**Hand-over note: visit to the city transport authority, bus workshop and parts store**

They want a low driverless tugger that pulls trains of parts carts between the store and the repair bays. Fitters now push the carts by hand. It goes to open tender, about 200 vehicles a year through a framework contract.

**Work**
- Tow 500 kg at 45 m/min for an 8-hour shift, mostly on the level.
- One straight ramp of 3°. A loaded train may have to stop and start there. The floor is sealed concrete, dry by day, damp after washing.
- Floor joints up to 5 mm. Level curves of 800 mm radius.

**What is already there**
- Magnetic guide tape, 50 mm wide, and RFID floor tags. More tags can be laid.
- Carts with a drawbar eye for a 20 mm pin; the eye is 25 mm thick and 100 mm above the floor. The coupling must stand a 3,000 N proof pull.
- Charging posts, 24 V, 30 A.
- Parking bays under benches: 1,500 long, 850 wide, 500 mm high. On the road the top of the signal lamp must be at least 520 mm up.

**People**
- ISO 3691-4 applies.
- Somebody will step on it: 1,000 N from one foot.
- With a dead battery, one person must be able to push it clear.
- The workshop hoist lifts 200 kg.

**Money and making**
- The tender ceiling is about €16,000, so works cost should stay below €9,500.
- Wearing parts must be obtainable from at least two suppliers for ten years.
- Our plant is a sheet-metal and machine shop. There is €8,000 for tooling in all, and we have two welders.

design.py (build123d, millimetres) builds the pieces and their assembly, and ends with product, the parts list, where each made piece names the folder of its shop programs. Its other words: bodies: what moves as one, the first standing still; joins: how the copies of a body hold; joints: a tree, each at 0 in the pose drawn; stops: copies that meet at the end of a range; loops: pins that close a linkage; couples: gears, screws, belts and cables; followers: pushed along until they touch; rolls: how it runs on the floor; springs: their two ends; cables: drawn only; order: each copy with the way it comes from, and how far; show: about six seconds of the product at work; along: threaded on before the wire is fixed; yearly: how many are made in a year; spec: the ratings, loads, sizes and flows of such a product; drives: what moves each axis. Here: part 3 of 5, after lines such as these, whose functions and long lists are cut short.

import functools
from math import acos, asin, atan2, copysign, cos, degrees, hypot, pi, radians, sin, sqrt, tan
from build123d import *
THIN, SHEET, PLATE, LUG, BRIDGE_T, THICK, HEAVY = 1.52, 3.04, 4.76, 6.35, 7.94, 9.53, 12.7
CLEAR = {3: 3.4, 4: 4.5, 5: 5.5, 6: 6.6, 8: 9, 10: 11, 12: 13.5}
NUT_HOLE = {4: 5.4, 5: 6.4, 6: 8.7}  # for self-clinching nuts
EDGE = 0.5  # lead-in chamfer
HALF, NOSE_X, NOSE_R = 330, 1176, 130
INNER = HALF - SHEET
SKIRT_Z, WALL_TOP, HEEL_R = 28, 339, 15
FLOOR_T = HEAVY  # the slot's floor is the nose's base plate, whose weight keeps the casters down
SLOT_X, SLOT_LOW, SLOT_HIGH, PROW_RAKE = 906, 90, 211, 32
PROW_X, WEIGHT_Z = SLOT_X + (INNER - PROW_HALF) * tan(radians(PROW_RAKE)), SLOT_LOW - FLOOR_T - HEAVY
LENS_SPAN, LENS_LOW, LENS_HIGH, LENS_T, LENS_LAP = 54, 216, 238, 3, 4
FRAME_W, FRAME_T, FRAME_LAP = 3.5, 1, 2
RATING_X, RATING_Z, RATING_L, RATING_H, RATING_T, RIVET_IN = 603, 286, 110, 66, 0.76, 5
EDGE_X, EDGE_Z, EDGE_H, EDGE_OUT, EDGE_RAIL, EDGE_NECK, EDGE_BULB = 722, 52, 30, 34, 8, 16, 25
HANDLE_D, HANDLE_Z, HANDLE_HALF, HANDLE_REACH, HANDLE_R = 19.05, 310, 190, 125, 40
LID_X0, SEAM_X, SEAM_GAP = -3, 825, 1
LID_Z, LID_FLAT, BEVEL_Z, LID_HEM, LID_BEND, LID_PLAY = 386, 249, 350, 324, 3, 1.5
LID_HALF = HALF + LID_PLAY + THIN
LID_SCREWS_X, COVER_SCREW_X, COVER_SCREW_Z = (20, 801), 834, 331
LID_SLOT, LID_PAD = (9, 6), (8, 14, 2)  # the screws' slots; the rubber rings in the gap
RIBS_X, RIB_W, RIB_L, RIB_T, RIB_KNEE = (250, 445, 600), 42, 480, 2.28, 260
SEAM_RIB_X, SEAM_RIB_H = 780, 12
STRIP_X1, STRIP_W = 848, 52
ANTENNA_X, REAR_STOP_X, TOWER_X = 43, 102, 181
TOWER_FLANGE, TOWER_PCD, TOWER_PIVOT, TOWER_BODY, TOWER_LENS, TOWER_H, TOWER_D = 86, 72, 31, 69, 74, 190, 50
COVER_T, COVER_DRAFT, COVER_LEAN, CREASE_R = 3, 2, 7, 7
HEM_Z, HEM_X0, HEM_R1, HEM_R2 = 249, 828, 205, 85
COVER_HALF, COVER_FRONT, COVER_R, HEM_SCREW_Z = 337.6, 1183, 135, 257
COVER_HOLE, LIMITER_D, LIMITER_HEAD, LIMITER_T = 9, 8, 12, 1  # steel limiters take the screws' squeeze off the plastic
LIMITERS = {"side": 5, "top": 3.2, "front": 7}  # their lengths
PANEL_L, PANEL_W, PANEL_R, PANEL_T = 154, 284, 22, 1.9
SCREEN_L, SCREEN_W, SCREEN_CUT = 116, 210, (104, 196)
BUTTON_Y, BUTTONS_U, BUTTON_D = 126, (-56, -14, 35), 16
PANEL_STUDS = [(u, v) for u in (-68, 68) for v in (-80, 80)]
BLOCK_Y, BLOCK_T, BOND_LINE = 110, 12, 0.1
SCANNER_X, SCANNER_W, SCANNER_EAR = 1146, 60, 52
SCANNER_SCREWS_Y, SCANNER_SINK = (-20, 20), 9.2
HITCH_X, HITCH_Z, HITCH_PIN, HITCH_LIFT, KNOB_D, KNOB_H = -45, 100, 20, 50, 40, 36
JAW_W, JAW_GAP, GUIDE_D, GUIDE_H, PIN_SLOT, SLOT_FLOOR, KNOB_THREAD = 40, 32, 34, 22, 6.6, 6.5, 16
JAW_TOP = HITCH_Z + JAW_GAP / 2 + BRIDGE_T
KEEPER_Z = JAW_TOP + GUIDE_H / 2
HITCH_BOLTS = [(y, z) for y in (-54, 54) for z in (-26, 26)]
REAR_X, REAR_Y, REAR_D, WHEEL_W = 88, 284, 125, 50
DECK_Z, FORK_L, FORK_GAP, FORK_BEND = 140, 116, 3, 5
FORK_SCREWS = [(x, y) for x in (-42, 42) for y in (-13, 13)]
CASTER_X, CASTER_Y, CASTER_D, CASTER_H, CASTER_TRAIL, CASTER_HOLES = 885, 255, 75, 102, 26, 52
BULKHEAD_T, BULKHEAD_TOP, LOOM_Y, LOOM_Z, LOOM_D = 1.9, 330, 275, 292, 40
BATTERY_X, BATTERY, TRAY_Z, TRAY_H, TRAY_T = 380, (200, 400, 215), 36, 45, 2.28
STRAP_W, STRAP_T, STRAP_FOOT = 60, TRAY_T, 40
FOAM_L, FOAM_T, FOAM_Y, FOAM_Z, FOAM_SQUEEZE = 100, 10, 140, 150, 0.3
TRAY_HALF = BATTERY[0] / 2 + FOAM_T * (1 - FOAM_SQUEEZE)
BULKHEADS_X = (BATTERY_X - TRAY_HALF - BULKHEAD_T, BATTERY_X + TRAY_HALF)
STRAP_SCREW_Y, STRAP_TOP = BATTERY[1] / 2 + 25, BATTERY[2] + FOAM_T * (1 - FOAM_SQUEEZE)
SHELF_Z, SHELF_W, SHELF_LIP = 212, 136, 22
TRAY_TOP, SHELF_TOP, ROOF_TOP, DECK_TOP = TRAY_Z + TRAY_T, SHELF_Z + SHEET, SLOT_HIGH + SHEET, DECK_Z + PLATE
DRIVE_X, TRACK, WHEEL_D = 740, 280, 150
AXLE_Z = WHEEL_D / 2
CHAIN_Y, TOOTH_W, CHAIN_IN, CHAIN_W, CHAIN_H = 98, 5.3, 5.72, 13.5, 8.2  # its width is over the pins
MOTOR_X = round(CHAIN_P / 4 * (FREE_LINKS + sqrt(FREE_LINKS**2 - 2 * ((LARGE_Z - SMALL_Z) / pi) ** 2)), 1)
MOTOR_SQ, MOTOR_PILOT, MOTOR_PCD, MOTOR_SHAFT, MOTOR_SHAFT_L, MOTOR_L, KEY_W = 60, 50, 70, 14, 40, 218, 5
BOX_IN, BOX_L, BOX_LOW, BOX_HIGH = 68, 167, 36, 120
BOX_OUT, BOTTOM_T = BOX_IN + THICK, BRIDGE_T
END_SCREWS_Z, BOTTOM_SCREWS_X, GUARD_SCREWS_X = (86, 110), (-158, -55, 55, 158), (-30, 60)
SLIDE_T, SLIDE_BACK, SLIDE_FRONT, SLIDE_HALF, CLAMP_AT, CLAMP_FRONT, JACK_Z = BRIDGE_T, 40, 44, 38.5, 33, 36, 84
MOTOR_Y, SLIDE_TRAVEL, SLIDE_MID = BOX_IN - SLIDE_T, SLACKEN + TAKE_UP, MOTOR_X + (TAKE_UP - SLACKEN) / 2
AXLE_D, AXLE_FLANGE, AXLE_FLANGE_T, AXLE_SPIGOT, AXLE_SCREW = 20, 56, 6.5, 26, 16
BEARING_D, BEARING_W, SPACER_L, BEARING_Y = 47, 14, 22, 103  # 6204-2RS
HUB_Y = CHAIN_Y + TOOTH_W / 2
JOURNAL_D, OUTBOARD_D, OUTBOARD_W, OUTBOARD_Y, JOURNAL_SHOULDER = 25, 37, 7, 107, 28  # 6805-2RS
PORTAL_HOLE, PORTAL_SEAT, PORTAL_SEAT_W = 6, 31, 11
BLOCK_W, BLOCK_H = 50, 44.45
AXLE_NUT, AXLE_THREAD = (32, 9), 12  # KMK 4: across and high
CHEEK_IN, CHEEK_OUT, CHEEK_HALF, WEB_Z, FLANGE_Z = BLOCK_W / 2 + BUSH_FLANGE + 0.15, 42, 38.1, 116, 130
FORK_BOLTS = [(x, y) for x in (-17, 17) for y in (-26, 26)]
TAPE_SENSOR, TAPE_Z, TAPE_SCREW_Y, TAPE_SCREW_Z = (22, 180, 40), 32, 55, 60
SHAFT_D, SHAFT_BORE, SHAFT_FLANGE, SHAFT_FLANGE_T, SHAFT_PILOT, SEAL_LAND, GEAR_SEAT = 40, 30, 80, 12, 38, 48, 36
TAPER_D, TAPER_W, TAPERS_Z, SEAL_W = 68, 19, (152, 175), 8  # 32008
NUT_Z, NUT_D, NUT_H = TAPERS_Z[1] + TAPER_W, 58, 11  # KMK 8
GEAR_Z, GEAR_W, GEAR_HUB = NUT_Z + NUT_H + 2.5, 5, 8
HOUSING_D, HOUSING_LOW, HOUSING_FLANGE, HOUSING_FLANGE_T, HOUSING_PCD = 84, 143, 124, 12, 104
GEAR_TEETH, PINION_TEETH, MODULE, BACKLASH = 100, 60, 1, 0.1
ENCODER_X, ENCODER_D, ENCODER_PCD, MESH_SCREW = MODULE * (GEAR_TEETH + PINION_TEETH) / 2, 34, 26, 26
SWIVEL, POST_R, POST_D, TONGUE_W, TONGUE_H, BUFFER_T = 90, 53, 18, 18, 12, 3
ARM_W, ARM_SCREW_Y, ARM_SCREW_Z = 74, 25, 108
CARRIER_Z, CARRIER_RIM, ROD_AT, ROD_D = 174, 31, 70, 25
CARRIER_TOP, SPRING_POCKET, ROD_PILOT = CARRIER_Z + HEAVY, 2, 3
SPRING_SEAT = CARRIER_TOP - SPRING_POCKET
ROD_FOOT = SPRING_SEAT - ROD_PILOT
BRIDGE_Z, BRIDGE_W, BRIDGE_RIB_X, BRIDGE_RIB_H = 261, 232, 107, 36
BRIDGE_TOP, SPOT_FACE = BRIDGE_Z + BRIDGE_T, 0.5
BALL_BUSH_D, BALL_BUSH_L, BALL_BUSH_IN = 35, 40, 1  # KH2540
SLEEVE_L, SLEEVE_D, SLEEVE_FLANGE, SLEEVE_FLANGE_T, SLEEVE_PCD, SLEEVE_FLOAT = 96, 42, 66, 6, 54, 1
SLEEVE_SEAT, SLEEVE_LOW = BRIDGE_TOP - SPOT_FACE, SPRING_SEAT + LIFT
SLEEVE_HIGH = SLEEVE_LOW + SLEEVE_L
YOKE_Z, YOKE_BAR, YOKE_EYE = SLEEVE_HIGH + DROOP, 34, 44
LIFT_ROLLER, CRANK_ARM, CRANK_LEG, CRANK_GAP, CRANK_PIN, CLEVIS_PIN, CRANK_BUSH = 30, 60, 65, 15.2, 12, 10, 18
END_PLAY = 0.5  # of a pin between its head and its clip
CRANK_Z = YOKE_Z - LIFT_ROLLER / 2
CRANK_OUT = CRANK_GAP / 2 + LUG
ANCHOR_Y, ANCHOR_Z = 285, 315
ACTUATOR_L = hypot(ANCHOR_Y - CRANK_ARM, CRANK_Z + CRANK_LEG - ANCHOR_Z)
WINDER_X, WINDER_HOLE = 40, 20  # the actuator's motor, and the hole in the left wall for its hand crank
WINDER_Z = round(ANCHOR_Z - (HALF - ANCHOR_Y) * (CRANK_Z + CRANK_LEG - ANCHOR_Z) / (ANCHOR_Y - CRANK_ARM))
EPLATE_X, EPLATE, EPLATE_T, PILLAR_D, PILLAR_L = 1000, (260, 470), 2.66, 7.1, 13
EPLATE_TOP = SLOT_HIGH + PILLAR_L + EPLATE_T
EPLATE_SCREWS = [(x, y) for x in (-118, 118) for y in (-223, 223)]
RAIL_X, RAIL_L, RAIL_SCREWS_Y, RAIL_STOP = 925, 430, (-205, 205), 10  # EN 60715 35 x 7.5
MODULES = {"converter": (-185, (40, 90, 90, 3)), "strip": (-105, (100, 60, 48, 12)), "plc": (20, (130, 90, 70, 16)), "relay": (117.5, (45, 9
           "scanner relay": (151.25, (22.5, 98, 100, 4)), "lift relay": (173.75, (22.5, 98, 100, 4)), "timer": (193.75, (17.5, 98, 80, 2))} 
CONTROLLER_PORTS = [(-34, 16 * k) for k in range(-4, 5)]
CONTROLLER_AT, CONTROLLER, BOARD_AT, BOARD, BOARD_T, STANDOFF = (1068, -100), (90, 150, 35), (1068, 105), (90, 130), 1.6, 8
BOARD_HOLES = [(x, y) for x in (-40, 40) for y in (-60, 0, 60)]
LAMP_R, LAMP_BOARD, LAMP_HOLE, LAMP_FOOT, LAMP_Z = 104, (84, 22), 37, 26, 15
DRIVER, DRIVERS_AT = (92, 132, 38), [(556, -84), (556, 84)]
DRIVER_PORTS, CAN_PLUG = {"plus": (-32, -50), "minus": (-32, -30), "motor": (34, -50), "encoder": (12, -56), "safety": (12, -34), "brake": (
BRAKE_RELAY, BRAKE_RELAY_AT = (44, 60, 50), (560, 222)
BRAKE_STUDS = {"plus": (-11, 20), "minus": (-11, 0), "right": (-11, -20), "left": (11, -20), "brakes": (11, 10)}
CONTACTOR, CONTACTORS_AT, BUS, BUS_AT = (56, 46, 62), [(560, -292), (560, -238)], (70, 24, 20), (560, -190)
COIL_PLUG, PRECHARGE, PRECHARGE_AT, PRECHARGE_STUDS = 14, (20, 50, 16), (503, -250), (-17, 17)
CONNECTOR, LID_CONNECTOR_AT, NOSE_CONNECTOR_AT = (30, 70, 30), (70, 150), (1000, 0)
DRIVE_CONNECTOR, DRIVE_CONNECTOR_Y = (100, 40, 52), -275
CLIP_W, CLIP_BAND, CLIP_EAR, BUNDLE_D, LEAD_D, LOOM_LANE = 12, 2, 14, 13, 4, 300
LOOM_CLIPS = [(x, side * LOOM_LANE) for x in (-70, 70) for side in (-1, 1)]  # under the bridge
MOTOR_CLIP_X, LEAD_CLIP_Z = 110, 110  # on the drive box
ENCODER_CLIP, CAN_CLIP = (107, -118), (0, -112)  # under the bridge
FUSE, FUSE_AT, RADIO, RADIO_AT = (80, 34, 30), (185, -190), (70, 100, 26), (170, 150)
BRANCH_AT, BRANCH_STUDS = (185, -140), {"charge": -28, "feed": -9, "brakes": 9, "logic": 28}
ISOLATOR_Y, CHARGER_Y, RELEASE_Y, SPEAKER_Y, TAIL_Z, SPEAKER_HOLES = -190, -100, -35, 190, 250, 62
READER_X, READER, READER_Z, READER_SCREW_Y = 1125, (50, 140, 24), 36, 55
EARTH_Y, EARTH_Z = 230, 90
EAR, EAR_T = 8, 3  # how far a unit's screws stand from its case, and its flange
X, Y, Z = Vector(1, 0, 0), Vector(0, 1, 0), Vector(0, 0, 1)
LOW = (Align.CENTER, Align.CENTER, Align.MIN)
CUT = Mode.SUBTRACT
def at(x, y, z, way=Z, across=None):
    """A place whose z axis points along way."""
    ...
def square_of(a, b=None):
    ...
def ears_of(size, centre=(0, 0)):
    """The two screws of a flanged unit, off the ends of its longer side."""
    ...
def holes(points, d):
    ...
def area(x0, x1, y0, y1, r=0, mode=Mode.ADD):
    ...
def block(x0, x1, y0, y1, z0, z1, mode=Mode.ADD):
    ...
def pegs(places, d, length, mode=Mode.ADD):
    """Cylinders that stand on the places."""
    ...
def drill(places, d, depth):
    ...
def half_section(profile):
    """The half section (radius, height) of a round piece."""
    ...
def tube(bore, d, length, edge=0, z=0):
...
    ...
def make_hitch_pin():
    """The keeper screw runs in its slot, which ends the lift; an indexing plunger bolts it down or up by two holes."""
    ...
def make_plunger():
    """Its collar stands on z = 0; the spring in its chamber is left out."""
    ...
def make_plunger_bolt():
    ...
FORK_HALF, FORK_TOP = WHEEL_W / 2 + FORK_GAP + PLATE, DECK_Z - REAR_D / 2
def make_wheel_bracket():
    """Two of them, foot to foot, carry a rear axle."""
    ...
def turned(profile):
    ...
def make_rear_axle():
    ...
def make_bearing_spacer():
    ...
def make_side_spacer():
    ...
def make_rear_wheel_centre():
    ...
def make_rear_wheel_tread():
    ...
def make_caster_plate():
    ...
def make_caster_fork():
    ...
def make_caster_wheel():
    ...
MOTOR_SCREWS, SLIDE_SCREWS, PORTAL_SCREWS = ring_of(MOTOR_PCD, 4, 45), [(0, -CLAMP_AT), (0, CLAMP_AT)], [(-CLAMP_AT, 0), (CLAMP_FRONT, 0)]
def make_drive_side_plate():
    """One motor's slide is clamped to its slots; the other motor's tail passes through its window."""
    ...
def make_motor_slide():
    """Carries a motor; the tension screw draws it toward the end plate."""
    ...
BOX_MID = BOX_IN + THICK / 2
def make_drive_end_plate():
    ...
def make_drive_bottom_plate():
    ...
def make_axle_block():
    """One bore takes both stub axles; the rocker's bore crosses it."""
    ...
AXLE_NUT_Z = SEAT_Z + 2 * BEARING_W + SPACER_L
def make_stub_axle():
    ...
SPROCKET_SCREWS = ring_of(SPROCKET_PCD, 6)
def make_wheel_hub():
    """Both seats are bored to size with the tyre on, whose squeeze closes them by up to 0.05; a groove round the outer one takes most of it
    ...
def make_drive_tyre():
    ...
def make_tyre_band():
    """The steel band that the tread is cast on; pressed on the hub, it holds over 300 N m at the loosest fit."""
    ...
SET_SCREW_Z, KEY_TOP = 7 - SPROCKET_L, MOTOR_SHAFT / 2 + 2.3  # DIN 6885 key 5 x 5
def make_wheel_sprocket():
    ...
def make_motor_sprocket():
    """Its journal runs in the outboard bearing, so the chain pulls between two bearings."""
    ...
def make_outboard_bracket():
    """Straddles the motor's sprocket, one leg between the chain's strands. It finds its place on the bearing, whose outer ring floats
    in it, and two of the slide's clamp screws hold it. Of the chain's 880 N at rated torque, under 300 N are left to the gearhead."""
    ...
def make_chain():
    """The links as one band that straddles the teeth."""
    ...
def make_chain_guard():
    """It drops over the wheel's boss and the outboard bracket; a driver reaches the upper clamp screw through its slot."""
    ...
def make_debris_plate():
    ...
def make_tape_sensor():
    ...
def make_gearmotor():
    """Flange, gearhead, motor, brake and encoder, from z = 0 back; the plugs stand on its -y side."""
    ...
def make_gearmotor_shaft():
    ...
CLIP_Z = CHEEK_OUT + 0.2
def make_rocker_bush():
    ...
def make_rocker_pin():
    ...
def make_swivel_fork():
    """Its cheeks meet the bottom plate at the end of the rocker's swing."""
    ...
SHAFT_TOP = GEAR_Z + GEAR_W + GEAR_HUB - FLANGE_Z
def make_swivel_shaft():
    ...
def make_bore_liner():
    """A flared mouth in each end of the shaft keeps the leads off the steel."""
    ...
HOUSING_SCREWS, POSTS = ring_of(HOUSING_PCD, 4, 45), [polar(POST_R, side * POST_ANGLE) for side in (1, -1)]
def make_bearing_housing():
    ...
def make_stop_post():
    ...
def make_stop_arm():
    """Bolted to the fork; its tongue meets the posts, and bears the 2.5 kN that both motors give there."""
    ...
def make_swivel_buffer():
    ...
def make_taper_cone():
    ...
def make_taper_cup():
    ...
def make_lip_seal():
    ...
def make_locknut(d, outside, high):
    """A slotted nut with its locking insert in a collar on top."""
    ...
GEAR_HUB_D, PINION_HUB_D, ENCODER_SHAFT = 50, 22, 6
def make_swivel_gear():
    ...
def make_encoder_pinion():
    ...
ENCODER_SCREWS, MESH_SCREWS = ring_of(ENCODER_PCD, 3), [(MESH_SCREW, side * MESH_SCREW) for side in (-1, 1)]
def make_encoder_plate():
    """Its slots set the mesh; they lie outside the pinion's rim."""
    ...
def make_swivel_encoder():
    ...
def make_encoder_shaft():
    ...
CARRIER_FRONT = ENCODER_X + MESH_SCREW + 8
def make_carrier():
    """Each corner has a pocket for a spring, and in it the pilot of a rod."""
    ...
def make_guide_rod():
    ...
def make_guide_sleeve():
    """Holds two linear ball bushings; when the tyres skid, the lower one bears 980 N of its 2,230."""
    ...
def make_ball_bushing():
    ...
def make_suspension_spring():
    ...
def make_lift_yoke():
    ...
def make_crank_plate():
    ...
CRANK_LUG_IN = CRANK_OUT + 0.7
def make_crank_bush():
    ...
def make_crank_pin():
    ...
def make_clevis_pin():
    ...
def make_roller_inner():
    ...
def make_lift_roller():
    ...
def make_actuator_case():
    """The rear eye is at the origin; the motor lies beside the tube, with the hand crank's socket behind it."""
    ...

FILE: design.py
def make_actuator_rod():
    with BuildPart() as rod:
        pegs([at(-7.3, 0, 0, X)], 20, 14.6)
        block(-7.3, 7.3, -6.5, 6.5, -20, 0)
        pegs([at(0, 0, -18, -Z)], 20, 108)
        drill([at(7.3, 0, 0, X)], CLEVIS_PIN, 14.6)
    return rod.part


def stroke(rise):
    """How far the actuator draws in to raise the roller by rise."""
    turn = asin(rise / CRANK_ARM)
    return round(ACTUATOR_L - hypot(ANCHOR_Y - CRANK_ARM - CRANK_LEG * sin(turn), CRANK_Z + CRANK_LEG * cos(turn) - ANCHOR_Z), 2)


# Electrics
RAIL_SCREWS, UNIT_SCREWS = [(RAIL_X, y) for y in RAIL_SCREWS_Y], ears_of(CONTROLLER, CONTROLLER_AT) + ears_of(CONNECTOR, NOSE_CONNECTOR_AT)
BESIDE_MODULES = {y + side * (size[0] + RAIL_STOP) / 2 for y, size in MODULES.values() for side in (-1, 1)}
RAIL_STOPS_Y = sorted(stop for stop in BESIDE_MODULES if all(abs(stop - y) > size[0] / 2 for y, size in MODULES.values()))


def make_electrical_plate():
    with BuildPart() as plate:
        with BuildSketch():
            RectangleRounded(*EPLATE, 8)
            holes(EPLATE_SCREWS, CLEAR[5])
            holes([(x - EPLATE_X, y) for x, y in RAIL_SCREWS + UNIT_SCREWS], NUT_HOLE[4])
            holes([(BOARD_AT[0] - EPLATE_X + x, BOARD_AT[1] + y) for x, y in BOARD_HOLES], 4.2)
        extrude(amount=EPLATE_T)
    return plate.part


def make_interface_board():
    with BuildPart() as board:
        with BuildSketch():
            Rectangle(*BOARD)
            holes(BOARD_HOLES, 3.2)
        extrude(amount=BOARD_T)
    return board.part


def make_lamp_board():
    with BuildPart() as board:
        with BuildSketch():
            Rectangle(*LAMP_BOARD)
            holes([(-LAMP_HOLE, 0), (LAMP_HOLE, 0)], 3.2)
        extrude(amount=BOARD_T)
    return board.part


def make_lamp_bracket():
    with BuildPart() as bracket:
        with BuildSketch(Plane.XZ):
            add(folded([(LAMP_R - LAMP_FOOT, 0), (LAMP_R, 0), (LAMP_R, LAMP_Z + 8)], THIN, THIN))
        extrude(amount=LAMP_HOLE + 7, both=True)
        drill([(x, y, THIN) for x, y in LAMP_SCREWS], CLEAR[3], THIN)
        drill([at(LAMP_R, side * LAMP_HOLE, LAMP_Z, X) for side in (-1, 1)], 4.2, THIN)
    return bracket.part


def flanged(size, studs=(), plugs=()):
    """A boxed unit on a flange, with studs on its top and sockets on its +x side."""
    long, wide, high = size
    with BuildPart() as unit:
        with BuildSketch():
            Rectangle(long + 4 * EAR * (long > wide), wide + 4 * EAR * (long <= wide))
            holes(ears_of(size), CLEAR[4])
        extrude(amount=EAR_T)
        with BuildSketch():
            RectangleRounded(long, wide, 3)
        extrude(amount=high)
        if studs:
            pegs([(x, y, high) for x, y in studs], 11, 8)
        for y in plugs:
            block(long / 2, long / 2 + 6, y - 7, y + 7, high / 2 - 5, high / 2 + 7)
    return unit.part


def make_motor_driver():
    with BuildPart() as driver:
        add(flanged(DRIVER, DRIVER_PORTS.values(), (-CAN_PLUG, CAN_PLUG)))
        for y in range(-16, 62, 8):
            block(-40, 40, y - 2.5, y + 2.5, DRIVER[2] - 7, DRIVER[2], CUT)
    return driver.part


def make_contactor():
    return flanged(CONTACTOR, [(-16, 0), (16, 0)], [COIL_PLUG])


def make_negative_bus():
    return flanged(BUS, [(x, 0) for x in (-24, -8, 8, 24)])


def make_main_fuse():
    return flanged(FUSE, [(-28, 0), (28, 0)])


def make_branch_fuses():
    return flanged(FUSE, [(x, 0) for x in BRANCH_STUDS.values()])


def make_precharge_resistor():
    return flanged(PRECHARGE, [(0, y) for y in PRECHARGE_STUDS])


def make_brake_relay():
    return flanged(BRAKE_RELAY, BRAKE_STUDS.values())


def make_radio():
    return flanged(RADIO, [(-20, 0)], [30])


def make_navigation_controller():
    return flanged(CONTROLLER, CONTROLLER_PORTS)


def make_cover_connector():
    """Plug and socket as one block."""
    return flanged(CONNECTOR)


def make_drive_connector():
    """The socket below and the plug above as one block."""
    return flanged(DRIVE_CONNECTOR)


def make_cable_clip(d):
    """Its ear lies under z = 0, toward +y from the cable."""
    r = d / 2 + CLIP_BAND
    with BuildPart() as clip:
        with BuildSketch(Plane.YZ):
            area(0, CLIP_EAR + 6, -CLIP_BAND, 0)
            with Locations((0, -r)):
                Circle(r)
                Circle(d / 2, mode=CUT)
        extrude(amount=CLIP_W / 2, both=True)
        drill([(0, CLIP_EAR, 0)], CLEAR[5], CLIP_BAND)
    return clip.part


def make_din_rail():
    with BuildPart() as rail:
        with BuildSketch(Plane.XZ):
            half = [(13.5, 0), (13.5, 6.5), (17.5, 6.5), (17.5, 7.5), (12.5, 7.5), (12.5, 1)]
            Polygon(*half, *[(-x, z) for x, z in half[::-1]], align=None)
        extrude(amount=RAIL_L / 2, both=True)
        drill([(0, y, 1) for y in RAIL_SCREWS_Y], CLEAR[4], 1)
    return rail.part


def rail_unit(wide, long, high, ways):
    """A module whose clip grips the rail at z = 0, with a row of terminals on each shoulder."""
    with BuildPart() as unit:
        block(-long / 2, long / 2, -wide / 2, wide / 2, -4, high - 14)
        block(-long / 2 + 16, long / 2 - 16, -wide / 2, wide / 2, high - 14, high)
        block(-17.5, 17.5, -wide, wide, -1, 0, CUT)
        block(-16.9, 16.9, -wide, wide, -4, 0, CUT)
        for x in (-19.3, -17, 17, 19.3):
            block(x - 0.5, x + 0.5, -wide, wide, -4 if abs(x) > 18 else 0, 14, CUT)
        drill([(side * (long / 2 - 8), (k - (ways - 1) / 2) * wide / ways, high - 14) for side in (-1, 1) for k in range(ways)], 4, 2)
    return unit.part


def make_rail_stop():
    return rail_unit(RAIL_STOP, 50, 34, 1)


def make_converter():
    return rail_unit(*MODULES["converter"][1])


def make_terminal_strip():
    return rail_unit(*MODULES["strip"][1])


def make_plc():
    return rail_unit(*MODULES["plc"][1])


def make_safety_relay():
    return rail_unit(*MODULES["relay"][1])


def make_scanner_relay():
    return rail_unit(*MODULES["scanner relay"][1])


def make_lift_relay():
    return rail_unit(*MODULES["lift relay"][1])


def make_precharge_timer():
    return rail_unit(*MODULES["timer"][1])


BATTERY_POLES = [(-60, -165), (60, -165)]


def make_battery():
    long, wide, high = BATTERY
    with BuildPart() as pack:
        with BuildSketch():
            RectangleRounded(long, wide, 8)
        extrude(amount=high)
        chamfer(pack.faces().sort_by(Axis.Z)[-1].edges(), 3)
        pegs([(x, y, high) for x, y in BATTERY_POLES], 20, 10)
        pegs([(60, 165, high)], 14, 10)
        for side in (-1, 1):
            block(-55, 55, side * (wide / 2 - 15), side * wide / 2, high - 55, high - 25, CUT)
    return pack.part


def make_isolator():
    with BuildPart() as switch:
        add(panel_unit(30, 56, 8, 50))
        with BuildSketch(Plane.XY.offset(8)):
            SlotOverall(50, 12)
        extrude(amount=18, taper=5)
    return switch.part


def make_charge_socket():
    return panel_unit(30, 44, 14, 44, 8)


def make_charge_cap():
    return turned([(0, -6), (19, -6, 1), (19, 0), (22, 0), (22, 4, 1), (0, 4)])


def make_speaker():
    with BuildPart() as speaker:
        with BuildSketch():
            RectangleRounded(SPEAKER_HOLES + 14, SPEAKER_HOLES + 14, 7)
            holes(square_of(SPEAKER_HOLES), CLEAR[4])
        extrude(amount=EAR_T)
        revolve(half_section([(0, 0), (35, 0), (35, 8), (22, 24), (22, 38), (0, 38)]), Axis.Z)
        Cone(31, 10, 14, align=LOW, mode=CUT)
    return speaker.part


def make_tag_reader():
    with BuildPart() as reader:
        with BuildSketch():
            RectangleRounded(*READER[:2], 6)
            holes([(0, side * READER_SCREW_Y) for side in (-1, 1)], CLEAR[4])
        extrude(amount=READER[2])
        pegs([at(0, READER[1] / 2, 12, Y)], 12, 10)
    return reader.part


def make_static_strap():
    """Its tail drags on the floor."""
    with BuildPart() as strap:
        with BuildSketch(Plane.XZ):
            add(folded([(-40, -EARTH_Z), (0, -EARTH_Z), (0, 10)], 2, 20))
        extrude(amount=10, both=True)
        drill([at(0, 0, 0, X)], CLEAR[5], 2)
    return strap.part


def make_grommet(hole, sheet=SHEET):
    r = hole / 2
    return turned([(r - 4, -2), (r + 1.5, -2), (r + 1.5, 0), (r, 0), (r, sheet), (r + 3, sheet), (r + 3, sheet + 2), (r - 4, sheet + 2)])


def make_winder_plug():
    r = WINDER_HOLE / 2
    return turned([(0, -2), (r + 1, -2), (r + 1, 0), (r, 0), (r, SHEET), (r + 3, SHEET), (r + 3, SHEET + 2, 1), (0, SHEET + 2)])


def make_screen_clamp():
    half, reach = SCREEN_CUT[0] / 2 + 2, 28 - PANEL_T - COVER_T
    with BuildPart() as clamp:
        block(-half - 3, half + 3, -8, 8, -2, reach)
        block(-half, half, -8, 8, 0, reach, CUT)
        drill([(0, 0, 0)], CLEAR[4], 2)
    return clamp.part


# Standard parts
HEADS = {"ISO4762": {3: (5.5, 3), 4: (7, 4), 5: (8.5, 5), 6: (10, 6), 8: (13, 8), 10: (16, 10), 12: (18, 12)}, "ISO7380": {3: (5.7, 1.65), 4: (7.6, 2.2), 5: (9.5, 2.75), 6: (10.5, 3.3)}}
KEYS = {3: 2.5, 4: 3, 5: 4, 6: 5, 8: 6, 10: 8, 12: 10}


@functools.cache
def make_screw(kind, d, length):
    shank = [(0, -length), (d / 2, -length, min(0.12 * d, 0.6))]
    with BuildPart() as screw:
        if kind == "ISO4026":
            top, key, head = 0, d / 2, [(d / 2, 0)]
        elif kind == "ISO10642":
            top, key, head = 0, 0.6 * d, [(d / 2, -0.62 * d), (1.12 * d, 0)]
        else:
            across, top = HEADS[kind][d]
            key = KEYS[d] if kind == "ISO4762" else 0.6 * d
            head = [(d / 2, 0), (across / 2, 0), *([(across / 2, top, 0.09 * d)] if kind == "ISO4762" else [(across / 2, 0.15 * top), (0.4 * across, 0.6 * top), (0.4 * d, top)])]
        revolve(half_section([*shank, *head, (0, top)]), Axis.Z)
        with BuildSketch(Plane.XY.offset(top)):
            RegularPolygon(key / 2, 6, major_radius=False)
        extrude(amount=-0.45 * d, mode=CUT)
    return screw.part


def make_nut(d, flats, high):
    with BuildPart() as nut:
        with BuildSketch():
            RegularPolygon(flats / 2, 6, major_radius=False)
            Circle(d / 2, mode=CUT)
        extrude(amount=high)
    return nut.part


def make_lock_nut():
    """ISO 10511 M4."""
    with BuildPart() as nut:
        add(make_nut(4, 7, 3.2))
        revolve(half_section([(2, 3.2), (3.3, 3.2), (3.3, 5, EDGE), (2, 5)]), Axis.Z)
    return nut.part


@functools.cache
def make_clinch_nut(d):
    across, high = {4: (7.9, 2), 5: (8.7, 2), 6: (11, 4)}[d]
    return turned([(d / 2, -0.9), (NUT_HOLE[d] / 2, -0.9), (NUT_HOLE[d] / 2, 0), (across / 2, 0), (across / 2, high), (d / 2, high)])


@functools.cache
def make_ring(bore, d, high, edge=0):
    """A washer, spacer, standoff or bearing ring."""
    return turned(tube(bore, d, high, edge))


def make_clip(groove, outside, t, mouth):
    with BuildPart() as clip:
        with BuildSketch():
            Circle(outside / 2)
            Circle(groove / 2, mode=CUT)
            area(0, outside, -mouth / 2, mouth / 2, mode=CUT)
        extrude(amount=t)
    return clip.part


def make_stud():
    return turned([(0, 0), (2, 0), (2, 12, 0.48), (0, 12)])


def make_rivet():
    grip = RATING_T + SHEET
    return turned([(0, -grip - 1.8), (1.8, -grip - 1.2), (2.6, -grip), (1.5, -grip), (1.5, 0), (2.6, 0), (1.8, 1.2), (0, 1.8)])


# Places
DRIVE = Location((DRIVE_X, 0, 0))
SIDES = [DRIVE, DRIVE * Rot(0, 0, 180)]  # the right half of the drive box is the left half turned round
AXLES = [side * at(0, 0, AXLE_Z, Y) for side in SIDES]  # z counts outward from the middle
MOTORS = [side * at(MOTOR_X, MOTOR_Y, AXLE_Z, Y) for side in SIDES]
REARS = [at(REAR_X, side * REAR_Y, REAR_D / 2, -side * Y) for side in (1, -1)]  # z points inward
CASTERS = [Location((CASTER_X, side * CASTER_Y, 0)) for side in (1, -1)]
TOWER, FACE = Location((TOWER_X, 0, LID_Z)), PANEL * Pos(0, 0, PANEL_T)
UNDER_COVER = PANEL * Pos(0, 0, -COVER_T)
EYE, ANCHOR = Vector(DRIVE_X, CRANK_ARM, CRANK_Z + CRANK_LEG), Vector(DRIVE_X, ANCHOR_Y, ANCHOR_Z)
ROLLER, PIVOT, PUSH = Vector(DRIVE_X, 0, CRANK_Z), Vector(DRIVE_X, CRANK_ARM, CRANK_Z), (EYE - ANCHOR).normalized()
RAIL_TOP, LID_UNDER, BATTERY_TOP = EPLATE_TOP + 7.5, LID_Z - THIN, TRAY_TOP + BATTERY[2]
SCANNER_Z, ENCODER_Z = SLOT_LOW + PLATE, CARRIER_TOP + SHEET
BEARINGS_Y = (BEARING_Y, BEARING_Y + BEARING_W + SPACER_L)
CHANNEL_UNDER, STRIP_UNDER = LID_UNDER - THIN, LID_UNDER - THIN - SHEET
FORK_SPOTS = [(REAR_X + x, side * (REAR_Y + hand * y)) for side in (1, -1) for hand in (1, -1) for x, y in FORK_SCREWS if y > 0]
COVER_SEATS = [*(at(COVER_SCREW_X, side * (HALF + LIMITERS["side"]), COVER_SCREW_Z, side * Y) for side in (1, -1)), at(COVER_SCREW_X, 0, CHANNEL_UNDER + LIMITERS["top"]),
               at(NOSE_X + LIMITERS["front"], 0, HEM_SCREW_Z, X)]
BUNDLE_CLIPS = [*(DRIVE * Pos(x, y, BRIDGE_Z) * Rot(0, 0, 180 * (y > 0)) for x, y in LOOM_CLIPS), *(side * at(-MOTOR_CLIP_X, BOX_MID, BOX_HIGH, -Z, Y) for side in SIDES), ROOF_CLIP_PLACE]
LEAD_CLIPS = [*(DRIVE * at(x, 0, z, -X, Z) for x, z in ((BOX_L + PLATE, LEAD_CLIP_Z), (CARRIER_FRONT, CARRIER_Z + HEAVY / 2))),
              *(DRIVE * Pos(*spot, BRIDGE_Z) * Rot(0, 0, turn) for spot, turn in ((ENCODER_CLIP, 90), (CAN_CLIP, 180))), *(Pos(x, y, WEIGHT_Z) for x, y in WEIGHT_CLIPS)]
PINION = DRIVE * Pos(ENCODER_X, 0, GEAR_Z + GEAR_W) * Rot(0, 0, 180 / PINION_TEETH) * Rot(180, 0, 0)
FLIP = Rot(180, 0, 0)


def up(z):
    return Pos(0, 0, z)


def cap(d, length):
    return make_screw("ISO4762", d, length)


def button(d, length):
    return make_screw("ISO7380", d, length)


if __name__ == "__main__":
    bearing_inner, bearing_outer = make_ring(AXLE_D, 28.6, BEARING_W, 0.3), make_ring(28.7, BEARING_D, BEARING_W, 0.3)
    assembly = Compound(children=[
        make_right_side_wall(),  # Right side wall-1
        make_left_side_wall(),  # Left side wall-1
        at(NOSE_X - SHEET - PLATE, 0, 0, X) * make_splice_plate(),  # Splice plate-1
        at(0, 0, 0, X) * make_tail_wall(),  # Tail wall-1
        at(PLATE, 0, HITCH_Z, X) * make_hitch_doubler(),  # Hitch doubler-1
        at(0, SHEET / 2, DECK_Z, -Y) * make_hitch_rib(),  # Hitch rib-1

        up(HANDLE_Z) * make_push_handle(),  # Push handle-1
        up(DECK_Z) * make_rear_deck(),  # Rear deck-1
        *[at(x, 0, 0, X) * make_bulkhead() for x in BULKHEADS_X],  # Bulkhead
        Pos(BATTERY_X, 0, TRAY_Z) * make_battery_tray(),  # Battery tray-1
        Pos(SHELF_X, 0, SHELF_Z) * make_power_shelf(),  # Power shelf-1
        DRIVE * up(BRIDGE_Z) * make_bridge(),  # Bridge-1
        *[side * at(BRIDGE_RIB_X, 0, BRIDGE_TOP, X) * make_bridge_rib() for side in SIDES],  # Bridge rib
        *[at(DRIVE_X + x, CRANK_ARM, BRIDGE_TOP, X) * make_crank_lug() for x in (-CRANK_LUG_IN - LUG, CRANK_LUG_IN)],  # Crank lug
        *[at(DRIVE_X + x, ANCHOR_Y, BRIDGE_TOP, X) * make_anchor_lug() for x in (-CRANK_OUT, CRANK_GAP / 2)],  # Anchor lug
        up(SLOT_LOW - FLOOR_T) * make_slot_floor(),  # Slot floor-1
        up(WEIGHT_Z) * make_nose_weight(),  # Nose weight-1
        up(SLOT_LOW) * make_slot_back_wall(),  # Slot back wall-1
        up(SLOT_HIGH) * make_slot_roof(),  # Slot roof-1
        CASTERS[0] * up(CASTER_H) * make_caster_pad(),  # Caster pad-1
        CASTERS[1] * up(CASTER_H + LUG) * FLIP * make_caster_pad(),  # Caster pad-2
        *[at(CASTER_X - 5 + side * PLATE / 2, side * INNER, CASTER_H + LUG, -side * X, -side * Y) * make_caster_gusset() for side in (1, -1)],  # Caster gusset
        Pos(READER_X, 0, READER_Z + READER[2]) * make_reader_bracket(),  # Reader bracket-1
        *[at(x, side * INNER, COVER_SCREW_Z, -side * Y) * make_clinch_nut(5) for side in (-1, 1) for x in WALL_NUTS_X],  # Wall nut
        *[at(BULKHEADS_X[0] + BULKHEAD_T, y, EARTH_Z, X) * make_clinch_nut(5) for y in (-EARTH_Y, EARTH_Y)],  # Bulkhead nut
        *[at(BATTERY_X, y, TRAY_Z, -Z) * make_clinch_nut(6) for y in (-STRAP_SCREW_Y, STRAP_SCREW_Y)],  # Tray nut
        *[at(x, y, SHELF_Z, -Z) * make_clinch_nut(4) for x, y in SHELF_SCREWS],  # Shelf nut
        *[at(READER_X, y, READER_Z + READER[2] + SHEET) * make_clinch_nut(4) for y in (-READER_SCREW_Y, READER_SCREW_Y)],  # Reader nut
        *[Pos(EPLATE_X + x, y, SLOT_HIGH) * make_ring(5, PILLAR_D, PILLAR_L) for x, y in EPLATE_SCREWS],  # Plate standoff
        at(RATING_X, -HALF, RATING_Z, -Y) * make_rating_plate(),  # Rating plate-1
        *[at(RATING_X + x, -HALF - RATING_T, RATING_Z + z, -Y) * make_rivet() for x, z in RIVETS],  # Rivet
        *[corner * Rot(0, 0, -LENS_SPAN / 2 - LENS_LAP) * make_corner_lens() for corner in CORNERS],  # Corner lens
        *[corner * Rot(0, 0, -LENS_SPAN / 2 - FRAME_LAP) * make_lens_frame() for corner in CORNERS],  # Lens frame
        at(DRIVE_X + WINDER_X, INNER, WINDER_Z, Y) * make_winder_plug(),  # Hand crank plug-1
        *[at(x, side * HALF, COVER_SCREW_Z, side * Y) * make_ring(*LID_PAD) for side in (-1, 1) for x in WALL_NUTS_X],  # Lid pad
        up(EDGE_Z) * make_edge_rail(),  # Edge rail-1
        up(EDGE_Z) * make_safety_edge(),  # Safety edge-1
        *[Pos(-way * SHEET) * at(x, y, EDGE_Z, -way) * button(5, 10) for x, y, way in EDGE_SCREWS],  # Edge screw, thread lock
        Pos(SCANNER_X, 0, SLOT_LOW) * make_scanner_bracket(),  # Scanner bracket-1
        Pos(SCANNER_X, 0, SCANNER_Z) * make_scanner_base(),  # Scanner base-1
        Pos(SCANNER_X, 0, SCANNER_Z + 16) * make_scanner_hood(),  # Scanner window hood-1
        *[at(SCANNER_X, y, SLOT_LOW + 0.12, -Z) * make_screw("ISO10642", 4, 12) for y in SCANNER_SCREWS_Y],  # Scanner screw, thread lock
        *[at(x, y, SCANNER_Z) * button(5, 12) for x, y in SCANNER_EARS],  # Scanner bracket screw, thread lock
        # lid
        make_lid(),  # Lid-1
        at(LID_X0, 0, 0, X) * make_lid_end_plate(),  # Lid end plate-1
        *[Pos(x, 0, LID_UNDER) * make_lid_rib() for x in RIBS_X],  # Lid rib
        Pos(SEAM_RIB_X, 0, LID_UNDER) * make_seam_rib(),  # Seam rib-1
        up(LID_UNDER) * make_lid_channel(),  # Lid channel-1
        Pos(STRIP_X1, 0, CHANNEL_UNDER) * Rot(0, 0, 180) * make_seam_strip(),  # Seam strip-1
        at(COVER_SCREW_X, 0, STRIP_UNDER, -Z) * make_clinch_nut(5),  # Strip nut-1
        *[at(x, side * LID_HALF, COVER_SCREW_Z, side * Y) * button(5, 10) for side in (1, -1) for x in LID_SCREWS_X],  # Lid screw, thread lock
        TOWER * make_tower_foot(),  # Tower foot-1
        TOWER * at(0, 0, TOWER_PIVOT, -Y) * make_tower_button(),  # Tower pivot-1
        TOWER * up(TOWER_PIVOT) * make_tower_body(),  # Tower body-1
        TOWER * up(TOWER_PIVOT + TOWER_BODY) * make_tower_lens(),  # Tower lens-1
        TOWER * up(TOWER_PIVOT + TOWER_BODY + TOWER_LENS) * make_tower_cap(),  # Tower cap-1
        *[TOWER * Pos(x, y, 4) * button(4, 14) for x, y in TOWER_SCREWS],  # Tower screw
        *[at(TOWER_X + x, y, CHANNEL_UNDER, -Z) * make_lock_nut() for x, y in TOWER_SCREWS],  # Tower nut
        Pos(REAR_STOP_X, 0, LID_Z) * make_rear_stop_body(),  # Rear stop switch-1
        Pos(REAR_STOP_X, 0, LID_Z + 3) * make_rear_stop_cap(),  # Rear emergency stop button-1
        at(REAR_STOP_X, 0, CHANNEL_UNDER, -Z) * make_ring_nut(22, 27),  # Ring nut M22-1
        Pos(ANTENNA_X, 0, LID_Z) * make_antenna(),  # Antenna-1
        at(ANTENNA_X, 0, CHANNEL_UNDER, -Z) * make_ring_nut(12, 17),  # Ring nut M12-1
        # nose cover
        make_nose_cover(),  # Nose cover-1
        *[at(NOSE_X, y + BLOCK_T / 2, HEM_Z + WALL_TOP - LID_HEM, -Y) * make_cover_block() for y in (-BLOCK_Y, BLOCK_Y)],  # Cover block
        *[seat * make_limiter(LIMITERS["side"]) for seat in COVER_SEATS[:2]],  # Side limiter
        COVER_SEATS[2] * make_limiter(LIMITERS["top"]),  # Top limiter-1
        COVER_SEATS[3] * make_limiter(LIMITERS["front"]),  # Front limiter-1
        *[seat * up(LIMITER_T) * button(5, 12) for seat in COVER_SEATS[:3]],  # Cover screw, locking patch
        COVER_SEATS[3] * up(LIMITER_T) * button(5, 16),  # Hem screw, locking patch-1
        PANEL * make_control_plate(),  # Control plate-1
        *[FACE * Location(p) * FLIP * make_stud() for p in PANEL_STUDS],  # Panel stud
        *[UNDER_COVER * Location(p) * up(-0.8) * make_ring(4.3, 9, 0.8) for p in PANEL_STUDS],  # Panel washer
        *[UNDER_COVER * Location(p) * up(-0.8) * FLIP * make_lock_nut() for p in PANEL_STUDS],  # Panel nut
        FACE * make_screen_frame(),  # Touchscreen-1
        FACE * up(2) * make_screen_face(),  # Touchscreen glass-1
        *[FACE * Pos(0, y, -28) * make_screen_clamp() for y in (-70, 70)],  # Screen clamp
        *[FACE * at(0, y, -30, -Z) * cap(4, 10) for y in (-70, 70)],  # Screen screw, locking patch
        *[FACE * Location(p) * make_push_button() for p in BUTTONS[:2]],  # Push button
        FACE * Location(BUTTONS[2]) * make_front_stop_body(),  # Front stop switch-1
        FACE * Location(BUTTONS[2]) * up(4) * make_front_stop_cap(),  # Front emergency stop button-1
        FACE * Location(BUTTONS[3]) * make_key_switch(),  # Key switch-1
        FACE * Location(BUTTONS[4]) * make_selector(),  # Selector switch-1
        FACE * Location(BUTTONS[5]) * make_service_socket(),  # Service socket-1
        *[UNDER_COVER * Location(p) * FLIP * make_ring_nut(BUTTON_D, 20) for p in BUTTONS],  # Ring nut M16
        # hitch
        at(-BRIDGE_T, 0, HITCH_Z, X) * make_hitch_plate(),  # Hitch plate-1
        *[Pos(HITCH_X, 0, z) * make_clevis_plate() for z in (HITCH_Z - JAW_GAP / 2 - BRIDGE_T, HITCH_Z + JAW_GAP / 2)],  # Clevis plate
        Pos(HITCH_X, 0, JAW_TOP) * make_pin_guide(),  # Pin guide-1
        Pos(HITCH_X, 0, JAW_TOP + GUIDE_H) * make_hitch_pin(),  # Hitch pin-1
        Pos(HITCH_X, 0, JAW_TOP + GUIDE_H) * make_hitch_knob(),  # Hitch knob-1
        at(HITCH_X, -GUIDE_D / 2, KEEPER_Z, -Y) * cap(6, 10),  # Keeper screw, thread lock-1
        at(HITCH_X, GUIDE_D / 2, KEEPER_Z, Y) * make_plunger(),  # Indexing plunger-1
        at(HITCH_X, GUIDE_D / 2, KEEPER_Z, Y) * make_plunger_bolt(),  # Plunger bolt-1
        *[at(-BRIDGE_T, y, HITCH_Z + z, -X) * cap(12, 25) for y, z in HITCH_BOLTS],  # Hitch bolt, thread lock
        # rear wheels and casters
        *[Pos(REAR_X, side * REAR_Y, REAR_D / 2) * Rot(0, 0, turn) * make_wheel_bracket() for side in (1, -1) for turn in (90 - 90 * side, 90 + 90 * side)],  # Wheel bracket
        *[at(x, y, DECK_Z - PLATE, -Z) * make_clinch_nut(6) for x, y in FORK_SPOTS],  # Bracket nut
        *[at(x, y, DECK_TOP) * cap(6, 16) for x, y in FORK_SPOTS],  # Bracket screw, thread lock
        *[rear * up(-FORK_HALF) * make_rear_axle() for rear in REARS],  # Rear axle
        *[rear * make_rear_wheel_centre() for rear in REARS],  # Rear wheel
        *[rear * make_rear_wheel_tread() for rear in REARS],  # Rear tyre
        *[rear * up(z) * bearing_inner for rear in REARS for z in (-WHEEL_W / 2, SPACER_L / 2)],  # Rear bearing inner ring
        *[rear * up(z) * bearing_outer for rear in REARS for z in (-WHEEL_W / 2, SPACER_L / 2)],  # Rear bearing outer ring
        *[rear * up(z) * make_side_spacer() for rear in REARS for z in (-WHEEL_W / 2 - FORK_GAP, WHEEL_W / 2)],  # Side spacer
        *[caster * up(CASTER_H) * make_caster_plate() for caster in CASTERS],  # Caster plate
        *[caster * make_caster_fork() for caster in CASTERS],  # Caster fork
        *[caster * at(-CASTER_TRAIL, 0, CASTER_D / 2, Y) * make_caster_wheel() for caster in CASTERS],  # Caster wheel
        *[caster * at(x, y, CASTER_H - 4, -Z) * cap(6, 12) for caster in CASTERS for x, y in square_of(CASTER_HOLES)],  # Caster screw, thread lock
        # drive box
        DRIVE * up(AXLE_Z) * make_axle_block(),  # Axle block-1
        *[side * at(BLOCK_W / 2, 0, AXLE_Z, X) * make_rocker_bush() for side in SIDES],  # Rocker bush
        *[side * at(0, BOX_OUT, 0, -Y) * make_drive_side_plate() for side in SIDES],  # Drive side plate
        *[side * at(BOX_L, 0, 0, X) * make_drive_end_plate() for side in SIDES],  # Drive end plate
        *[side * at(BOX_L + PLATE, s * BOX_MID, z, X) * cap(5, 12) for side in SIDES for s in (-1, 1) for z in END_SCREWS_Z],  # End plate screw, thread lock
        DRIVE * up(BOX_LOW - BOTTOM_T) * make_drive_bottom_plate(),  # Drive bottom plate-1
        *[side * at(x, BOX_MID, BOX_LOW - BOTTOM_T, -Z) * button(5, 16) for side in SIDES for x in BOTTOM_SCREWS_X],  # Bottom plate screw, thread lock
        *[axle * up(BOX_OUT) * make_stub_axle() for axle in AXLES],  # Stub axle
        *[axle * Pos(x, y, BOX_OUT + AXLE_FLANGE_T) * cap(6, 30) for axle in AXLES for x, y in square_of(2 * AXLE_SCREW)],  # Axle screw, thread lock
        *[axle * up(HUB_Y) * make_wheel_hub() for axle in AXLES],  # Drive wheel hub
        *[axle * up(TRACK / 2) * make_drive_tyre() for axle in AXLES],  # Drive tyre
        *[axle * up(TRACK / 2) * make_tyre_band() for axle in AXLES],  # Tyre band
        *[axle * up(y) * bearing_inner for axle in AXLES for y in BEARINGS_Y],  # Wheel bearing inner ring
        *[axle * up(y) * bearing_outer for axle in AXLES for y in BEARINGS_Y],  # Wheel bearing outer ring
        *[place * make_bearing_spacer() for place in [*(axle * up(BEARING_Y + BEARING_W) for axle in AXLES), *(rear * up(-SPACER_L / 2) for rear in REARS)]],  # Bearing spacer
        *[place * make_locknut(AXLE_D, *AXLE_NUT) for place in [*(axle * up(BOX_OUT + AXLE_NUT_Z) for axle in AXLES), *(rear * up(FORK_HALF) for rear in REARS)]],  # Axle locknut
        *[axle * up(HUB_Y) * make_wheel_sprocket() for axle in AXLES],  # Wheel sprocket
        *[axle * at(x, y, HUB_Y - TOOTH_W, -Z) * cap(4, 12) for axle in AXLES for x, y in SPROCKET_SCREWS],  # Sprocket screw, thread lock
        *[motor * make_gearmotor() for motor in MOTORS],  # Drive gearmotor
        *[motor * make_gearmotor_shaft() for motor in MOTORS],  # Drive gearmotor shaft
        *[motor * make_motor_slide() for motor in MOTORS],  # Motor slide
        *[motor * Pos(x, y, SLIDE_T + THICK + z) * make_ring(5.3, 10, 1) for z, spots in ((0, SLIDE_SCREWS), (PORTAL_SEAT, PORTAL_SCREWS)) for motor in MOTORS for x, y in spots],  # Motor washer
        *[motor * Pos(x, y, SLIDE_T + THICK + 1) * cap(5, 20) for motor in MOTORS for x, y in SLIDE_SCREWS],  # Slide clamp screw, locking patch
        *[motor * Pos(x, y, SLIDE_T + THICK + PORTAL_SEAT + 1) * cap(5, 50) for motor in MOTORS for x, y in PORTAL_SCREWS],  # Outboard screw, locking patch
        *[axle * Pos(MOTOR_X, 0, BOX_OUT) * make_outboard_bracket() for axle in AXLES],  # Outboard bracket
        *[axle * Pos(MOTOR_X, 0, OUTBOARD_Y) * make_ring(JOURNAL_D, 28.8, OUTBOARD_W, 0.3) for axle in AXLES],  # Outboard bearing inner ring
        *[axle * Pos(MOTOR_X, 0, OUTBOARD_Y) * make_ring(28.9, OUTBOARD_D, OUTBOARD_W, 0.3) for axle in AXLES],  # Outboard bearing outer ring
        *[side * at(BOX_L + PLATE, MOTOR_Y + SLIDE_T / 2, JACK_Z, X) * cap(4, 20) for side in SIDES],  # Tension screw, locking patch
        *[motor * Pos(x, y, SLIDE_T) * cap(5, 20) for motor in MOTORS for x, y in MOTOR_SCREWS],  # Motor screw, thread lock
        *[motor * up(HUB_Y - MOTOR_Y) * make_motor_sprocket() for motor in MOTORS],  # Motor sprocket
        *[motor * at(0, -MOTOR_SHAFT / 2 - 8, HUB_Y - MOTOR_Y + SET_SCREW_Z, -Y) * make_screw("ISO4026", 5, 8) for motor in MOTORS],  # Sprocket set screw, thread lock
        *[axle * up(CHAIN_Y) * make_chain() for axle in AXLES],  # Chain
        *[side * make_chain_guard() for side in SIDES],  # Chain guard
        *[side * at(x, BOX_MID, BOX_HIGH + THIN) * button(5, 10) for side in SIDES for x in GUARD_SCREWS_X],  # Guard screw, thread lock
        DRIVE * Pos(BOX_L + PLATE, 0, TAPE_Z) * make_tape_sensor(),  # Tape sensor-1
        DRIVE * Pos(BOX_L + PLATE, 0, TAPE_Z) * make_debris_plate(),  # Debris plate-1
        *[DRIVE * at(BOX_L + PLATE + TAPE_SENSOR[0] + THIN, y, TAPE_SCREW_Z, X) * cap(4, 30) for y in (-TAPE_SCREW_Y, TAPE_SCREW_Y)],  # Tape sensor screw, thread lock
        # rocker and swivel
        DRIVE * at(0, 0, AXLE_Z, X) * make_rocker_pin(),  # Rocker pin-1
        *[side * at(CLIP_Z + 0.1, 0, AXLE_Z, X) * Rot(0, 0, 90) * make_clip(12, 23, 1.3, 10) for side in SIDES],  # Rocker circlip
        DRIVE * up(AXLE_Z) * make_swivel_fork(),  # Swivel fork-1
        DRIVE * up(FLANGE_Z) * make_swivel_shaft(),  # Swivel shaft-1
        *[DRIVE * place * make_bore_liner() for place in (up(FLANGE_Z - 4) * FLIP, up(FLANGE_Z + SHAFT_TOP))],  # Bore liner
        *[DRIVE * at(x, y, WEB_Z, -Z) * cap(8, 25) for x, y in FORK_BOLTS],  # Swivel fork screw, thread lock
        DRIVE * at(-CHEEK_OUT - HEAVY, 0, 0, X) * make_stop_arm(),  # Stop arm-1
        *[DRIVE * at(-CHEEK_OUT - HEAVY / 2, side * TONGUE_W / 2, FLANGE_Z + TONGUE_H / 2, side * Y) * make_swivel_buffer() for side in (1, -1)],  # Swivel buffer
        *[DRIVE * at(-CHEEK_OUT - HEAVY, side * ARM_SCREW_Y, ARM_SCREW_Z, -X) * cap(8, 25) for side in (1, -1)],  # Stop arm screw, thread lock
        DRIVE * up(CARRIER_Z) * make_bearing_housing(),  # Bearing housing-1
        *[DRIVE * place * make_taper_cone() for place in (up(TAPERS_Z[0]), up(NUT_Z) * FLIP)],  # Swivel bearing cone
        *[DRIVE * place * make_taper_cup() for place in (up(TAPERS_Z[0]), up(NUT_Z) * FLIP)],  # Swivel bearing cup
        DRIVE * up(HOUSING_LOW + 0.5) * make_lip_seal(),  # Lip seal-1
        DRIVE * up(NUT_Z) * make_locknut(SHAFT_D, NUT_D, NUT_H),  # Swivel locknut-1
        DRIVE * up(GEAR_Z) * make_swivel_gear(),  # Swivel gear-1
        DRIVE * at(0, GEAR_SEAT / 2 + 5.985, GEAR_Z + GEAR_W + GEAR_HUB / 2, Y) * make_screw("ISO4026", 4, 6),  # Gear set screw, thread lock-1
        DRIVE * Pos(ENCODER_X, 0, CARRIER_TOP) * make_encoder_plate(),  # Encoder plate-1
        DRIVE * Pos(ENCODER_X, 0, CARRIER_TOP) * make_swivel_encoder(),  # Swivel encoder-1
        DRIVE * Pos(ENCODER_X, 0, CARRIER_TOP) * make_encoder_shaft(),  # Swivel encoder shaft-1
        *[DRIVE * at(ENCODER_X + x, y, ENCODER_Z) * button(3, 8) for x, y in ENCODER_SCREWS],  # Encoder screw, thread lock
        *[DRIVE * at(ENCODER_X + x, y, ENCODER_Z) * cap(4, 10) for x, y in MESH_SCREWS],  # Encoder plate screw, thread lock
        PINION * make_encoder_pinion(),  # Encoder pinion-1
        PINION * at(0, ENCODER_SHAFT / 2 + 8, GEAR_W + GEAR_HUB / 2, Y) * make_screw("ISO4026", 4, 8),  # Pinion set screw, locking patch-1
        *[DRIVE * Pos(x, y, CARRIER_Z - HOUSING_FLANGE_T) * make_stop_post() for x, y in POSTS],  # Stop post
        *[DRIVE * at(x, y, CARRIER_TOP) * cap(10, 35) for x, y in POSTS],  # Post screw, thread lock
        # suspension and lift
        DRIVE * up(CARRIER_Z) * make_carrier(),  # Carrier-1
        *[DRIVE * at(x, y, CARRIER_TOP) * cap(8, 25) for x, y in HOUSING_SCREWS],  # Housing screw, thread lock
        *[DRIVE * Pos(x, y, ROD_FOOT) * make_guide_rod() for x, y in RODS],  # Guide rod
        *[DRIVE * at(x, y, z, way) * cap(10, 30) for z, way in ((CARRIER_Z, -Z), (YOKE_Z + HEAVY, Z)) for x, y in RODS],  # Rod screw, thread lock
        *[DRIVE * Pos(x, y, SPRING_SEAT) * make_suspension_spring() for x, y in RODS],  # Suspension spring
        *[DRIVE * Pos(x, y, SLEEVE_SEAT) * make_guide_sleeve() for x, y in RODS],  # Guide sleeve
        *[DRIVE * Pos(x, y, z) * make_ball_bushing() for x, y in RODS for z in (SLEEVE_LOW + BALL_BUSH_IN, SLEEVE_HIGH - BALL_BUSH_IN - BALL_BUSH_L)],  # Linear ball bushing
        *[DRIVE * at(x + dx, y + dy, SLEEVE_SEAT + SLEEVE_FLANGE_T) * cap(5, 12) for x, y in RODS for dx, dy in SLEEVE_SCREWS],  # Sleeve screw, thread lock
        DRIVE * up(YOKE_Z) * make_lift_yoke(),  # Lift yoke-1
        *[at(*PIVOT, X) * up(z) * make_crank_plate() for z in (-CRANK_OUT, CRANK_GAP / 2)],  # Crank plate
        at(*PIVOT, X) * make_crank_bush(),  # Crank bush-1
        at(*PIVOT, X) * up(-CRANK_LUG_IN - LUG) * make_crank_pin(),  # Crank pin-1
        at(*PIVOT, X) * up(CRANK_LUG_IN + LUG + END_PLAY + 0.1) * Rot(0, 0, -90) * make_clip(9, 18.5, 1.1, 7.6),  # Crank pin clip-1
        *[at(*p, X) * up(-CRANK_OUT) * make_clevis_pin() for p in (ROLLER, EYE, ANCHOR)],  # Clevis pin
        *[at(*p, X) * up(CRANK_OUT + END_PLAY + 0.1) * Rot(0, 0, -90) * make_clip(7, 14, 0.9, 5.8) for p in (ROLLER, EYE, ANCHOR)],  # Clevis pin clip
        at(*ROLLER, X) * make_roller_inner(),  # Lift roller inner ring-1
        at(*ROLLER, X) * make_lift_roller(),  # Lift roller-1
        at(*ANCHOR, PUSH) * make_actuator_case(),  # Lift actuator-1
        at(*EYE, PUSH) * make_actuator_rod(),  # Lift actuator rod-1
        # supply
        Pos(BATTERY_X, 0, TRAY_TOP) * make_battery(),  # Battery-1
        *[Pos(BATTERY_X, y, TRAY_TOP + STRAP_TOP - FOAM_T) * make_battery_pad() for y in (-FOAM_Y, FOAM_Y)],  # Battery pad
        *[at(BATTERY_X + side * TRAY_HALF, y, FOAM_Z, -side * X) * make_battery_pad() for side in (-1, 1) for y in (-FOAM_Y, FOAM_Y)],  # Bay pad
        Pos(BATTERY_X, 0, TRAY_TOP) * make_battery_strap(),  # Battery strap-1
        *[at(BATTERY_X, y, TRAY_TOP + STRAP_T) * button(6, 10) for y in (-STRAP_SCREW_Y, STRAP_SCREW_Y)],  # Strap screw, thread lock
        Pos(*FUSE_AT, DECK_TOP) * make_main_fuse(),  # Main fuse-1
        Pos(*BRANCH_AT, DECK_TOP) * make_branch_fuses(),  # Branch fuse block-1
        Pos(*RADIO_AT, DECK_TOP) * make_radio(),  # Radio-1

        *[Pos(*spot, z) * make_cover_connector() for spot, z in ((LID_CONNECTOR_AT, DECK_TOP), (NOSE_CONNECTOR_AT, EPLATE_TOP))],  # Cover connector
        *[at(x, y, DECK_TOP + EAR_T) * button(4, 8) for x, y in DECK_SCREWS],  # Deck screw, locking patch
        at(0, ISOLATOR_Y, TAIL_Z, -X) * make_isolator(),  # Isolator switch-1
        at(0, CHARGER_Y, TAIL_Z, -X) * make_charge_socket(),  # Charge socket-1
        at(-14, CHARGER_Y, TAIL_Z, -X) * make_charge_cap(),  # Charge socket cap-1
        at(0, RELEASE_Y, TAIL_Z, -X) * make_key_switch(),  # Brake release button-1
        at(PLATE, RELEASE_Y, TAIL_Z, X) * make_ring_nut(BUTTON_D, 20),  # Ring nut M16-7
        *[at(PLATE, y, TAIL_Z, X) * make_ring_nut(30, 36) for y in (ISOLATOR_Y, CHARGER_Y)],  # Ring nut M30
        at(PLATE, SPEAKER_Y, TAIL_Z, X) * make_speaker(),  # Speaker-1
        *[at(PLATE + EAR_T, SPEAKER_Y + y, TAIL_Z + z, X) * button(4, 8) for y, z in square_of(SPEAKER_HOLES)],  # Speaker screw, locking patch
        *[Pos(*spot, SHELF_TOP) * make_motor_driver() for spot in DRIVERS_AT],  # Motor driver
        *[Pos(*spot, SHELF_TOP) * make_contactor() for spot in CONTACTORS_AT],  # Contactor
        Pos(*BUS_AT, SHELF_TOP) * make_negative_bus(),  # Negative bus bar-1
        Pos(*PRECHARGE_AT, SHELF_TOP) * make_precharge_resistor(),  # Precharge resistor-1
        Pos(*BRAKE_RELAY_AT, SHELF_TOP) * make_brake_relay(),  # Brake relay-1
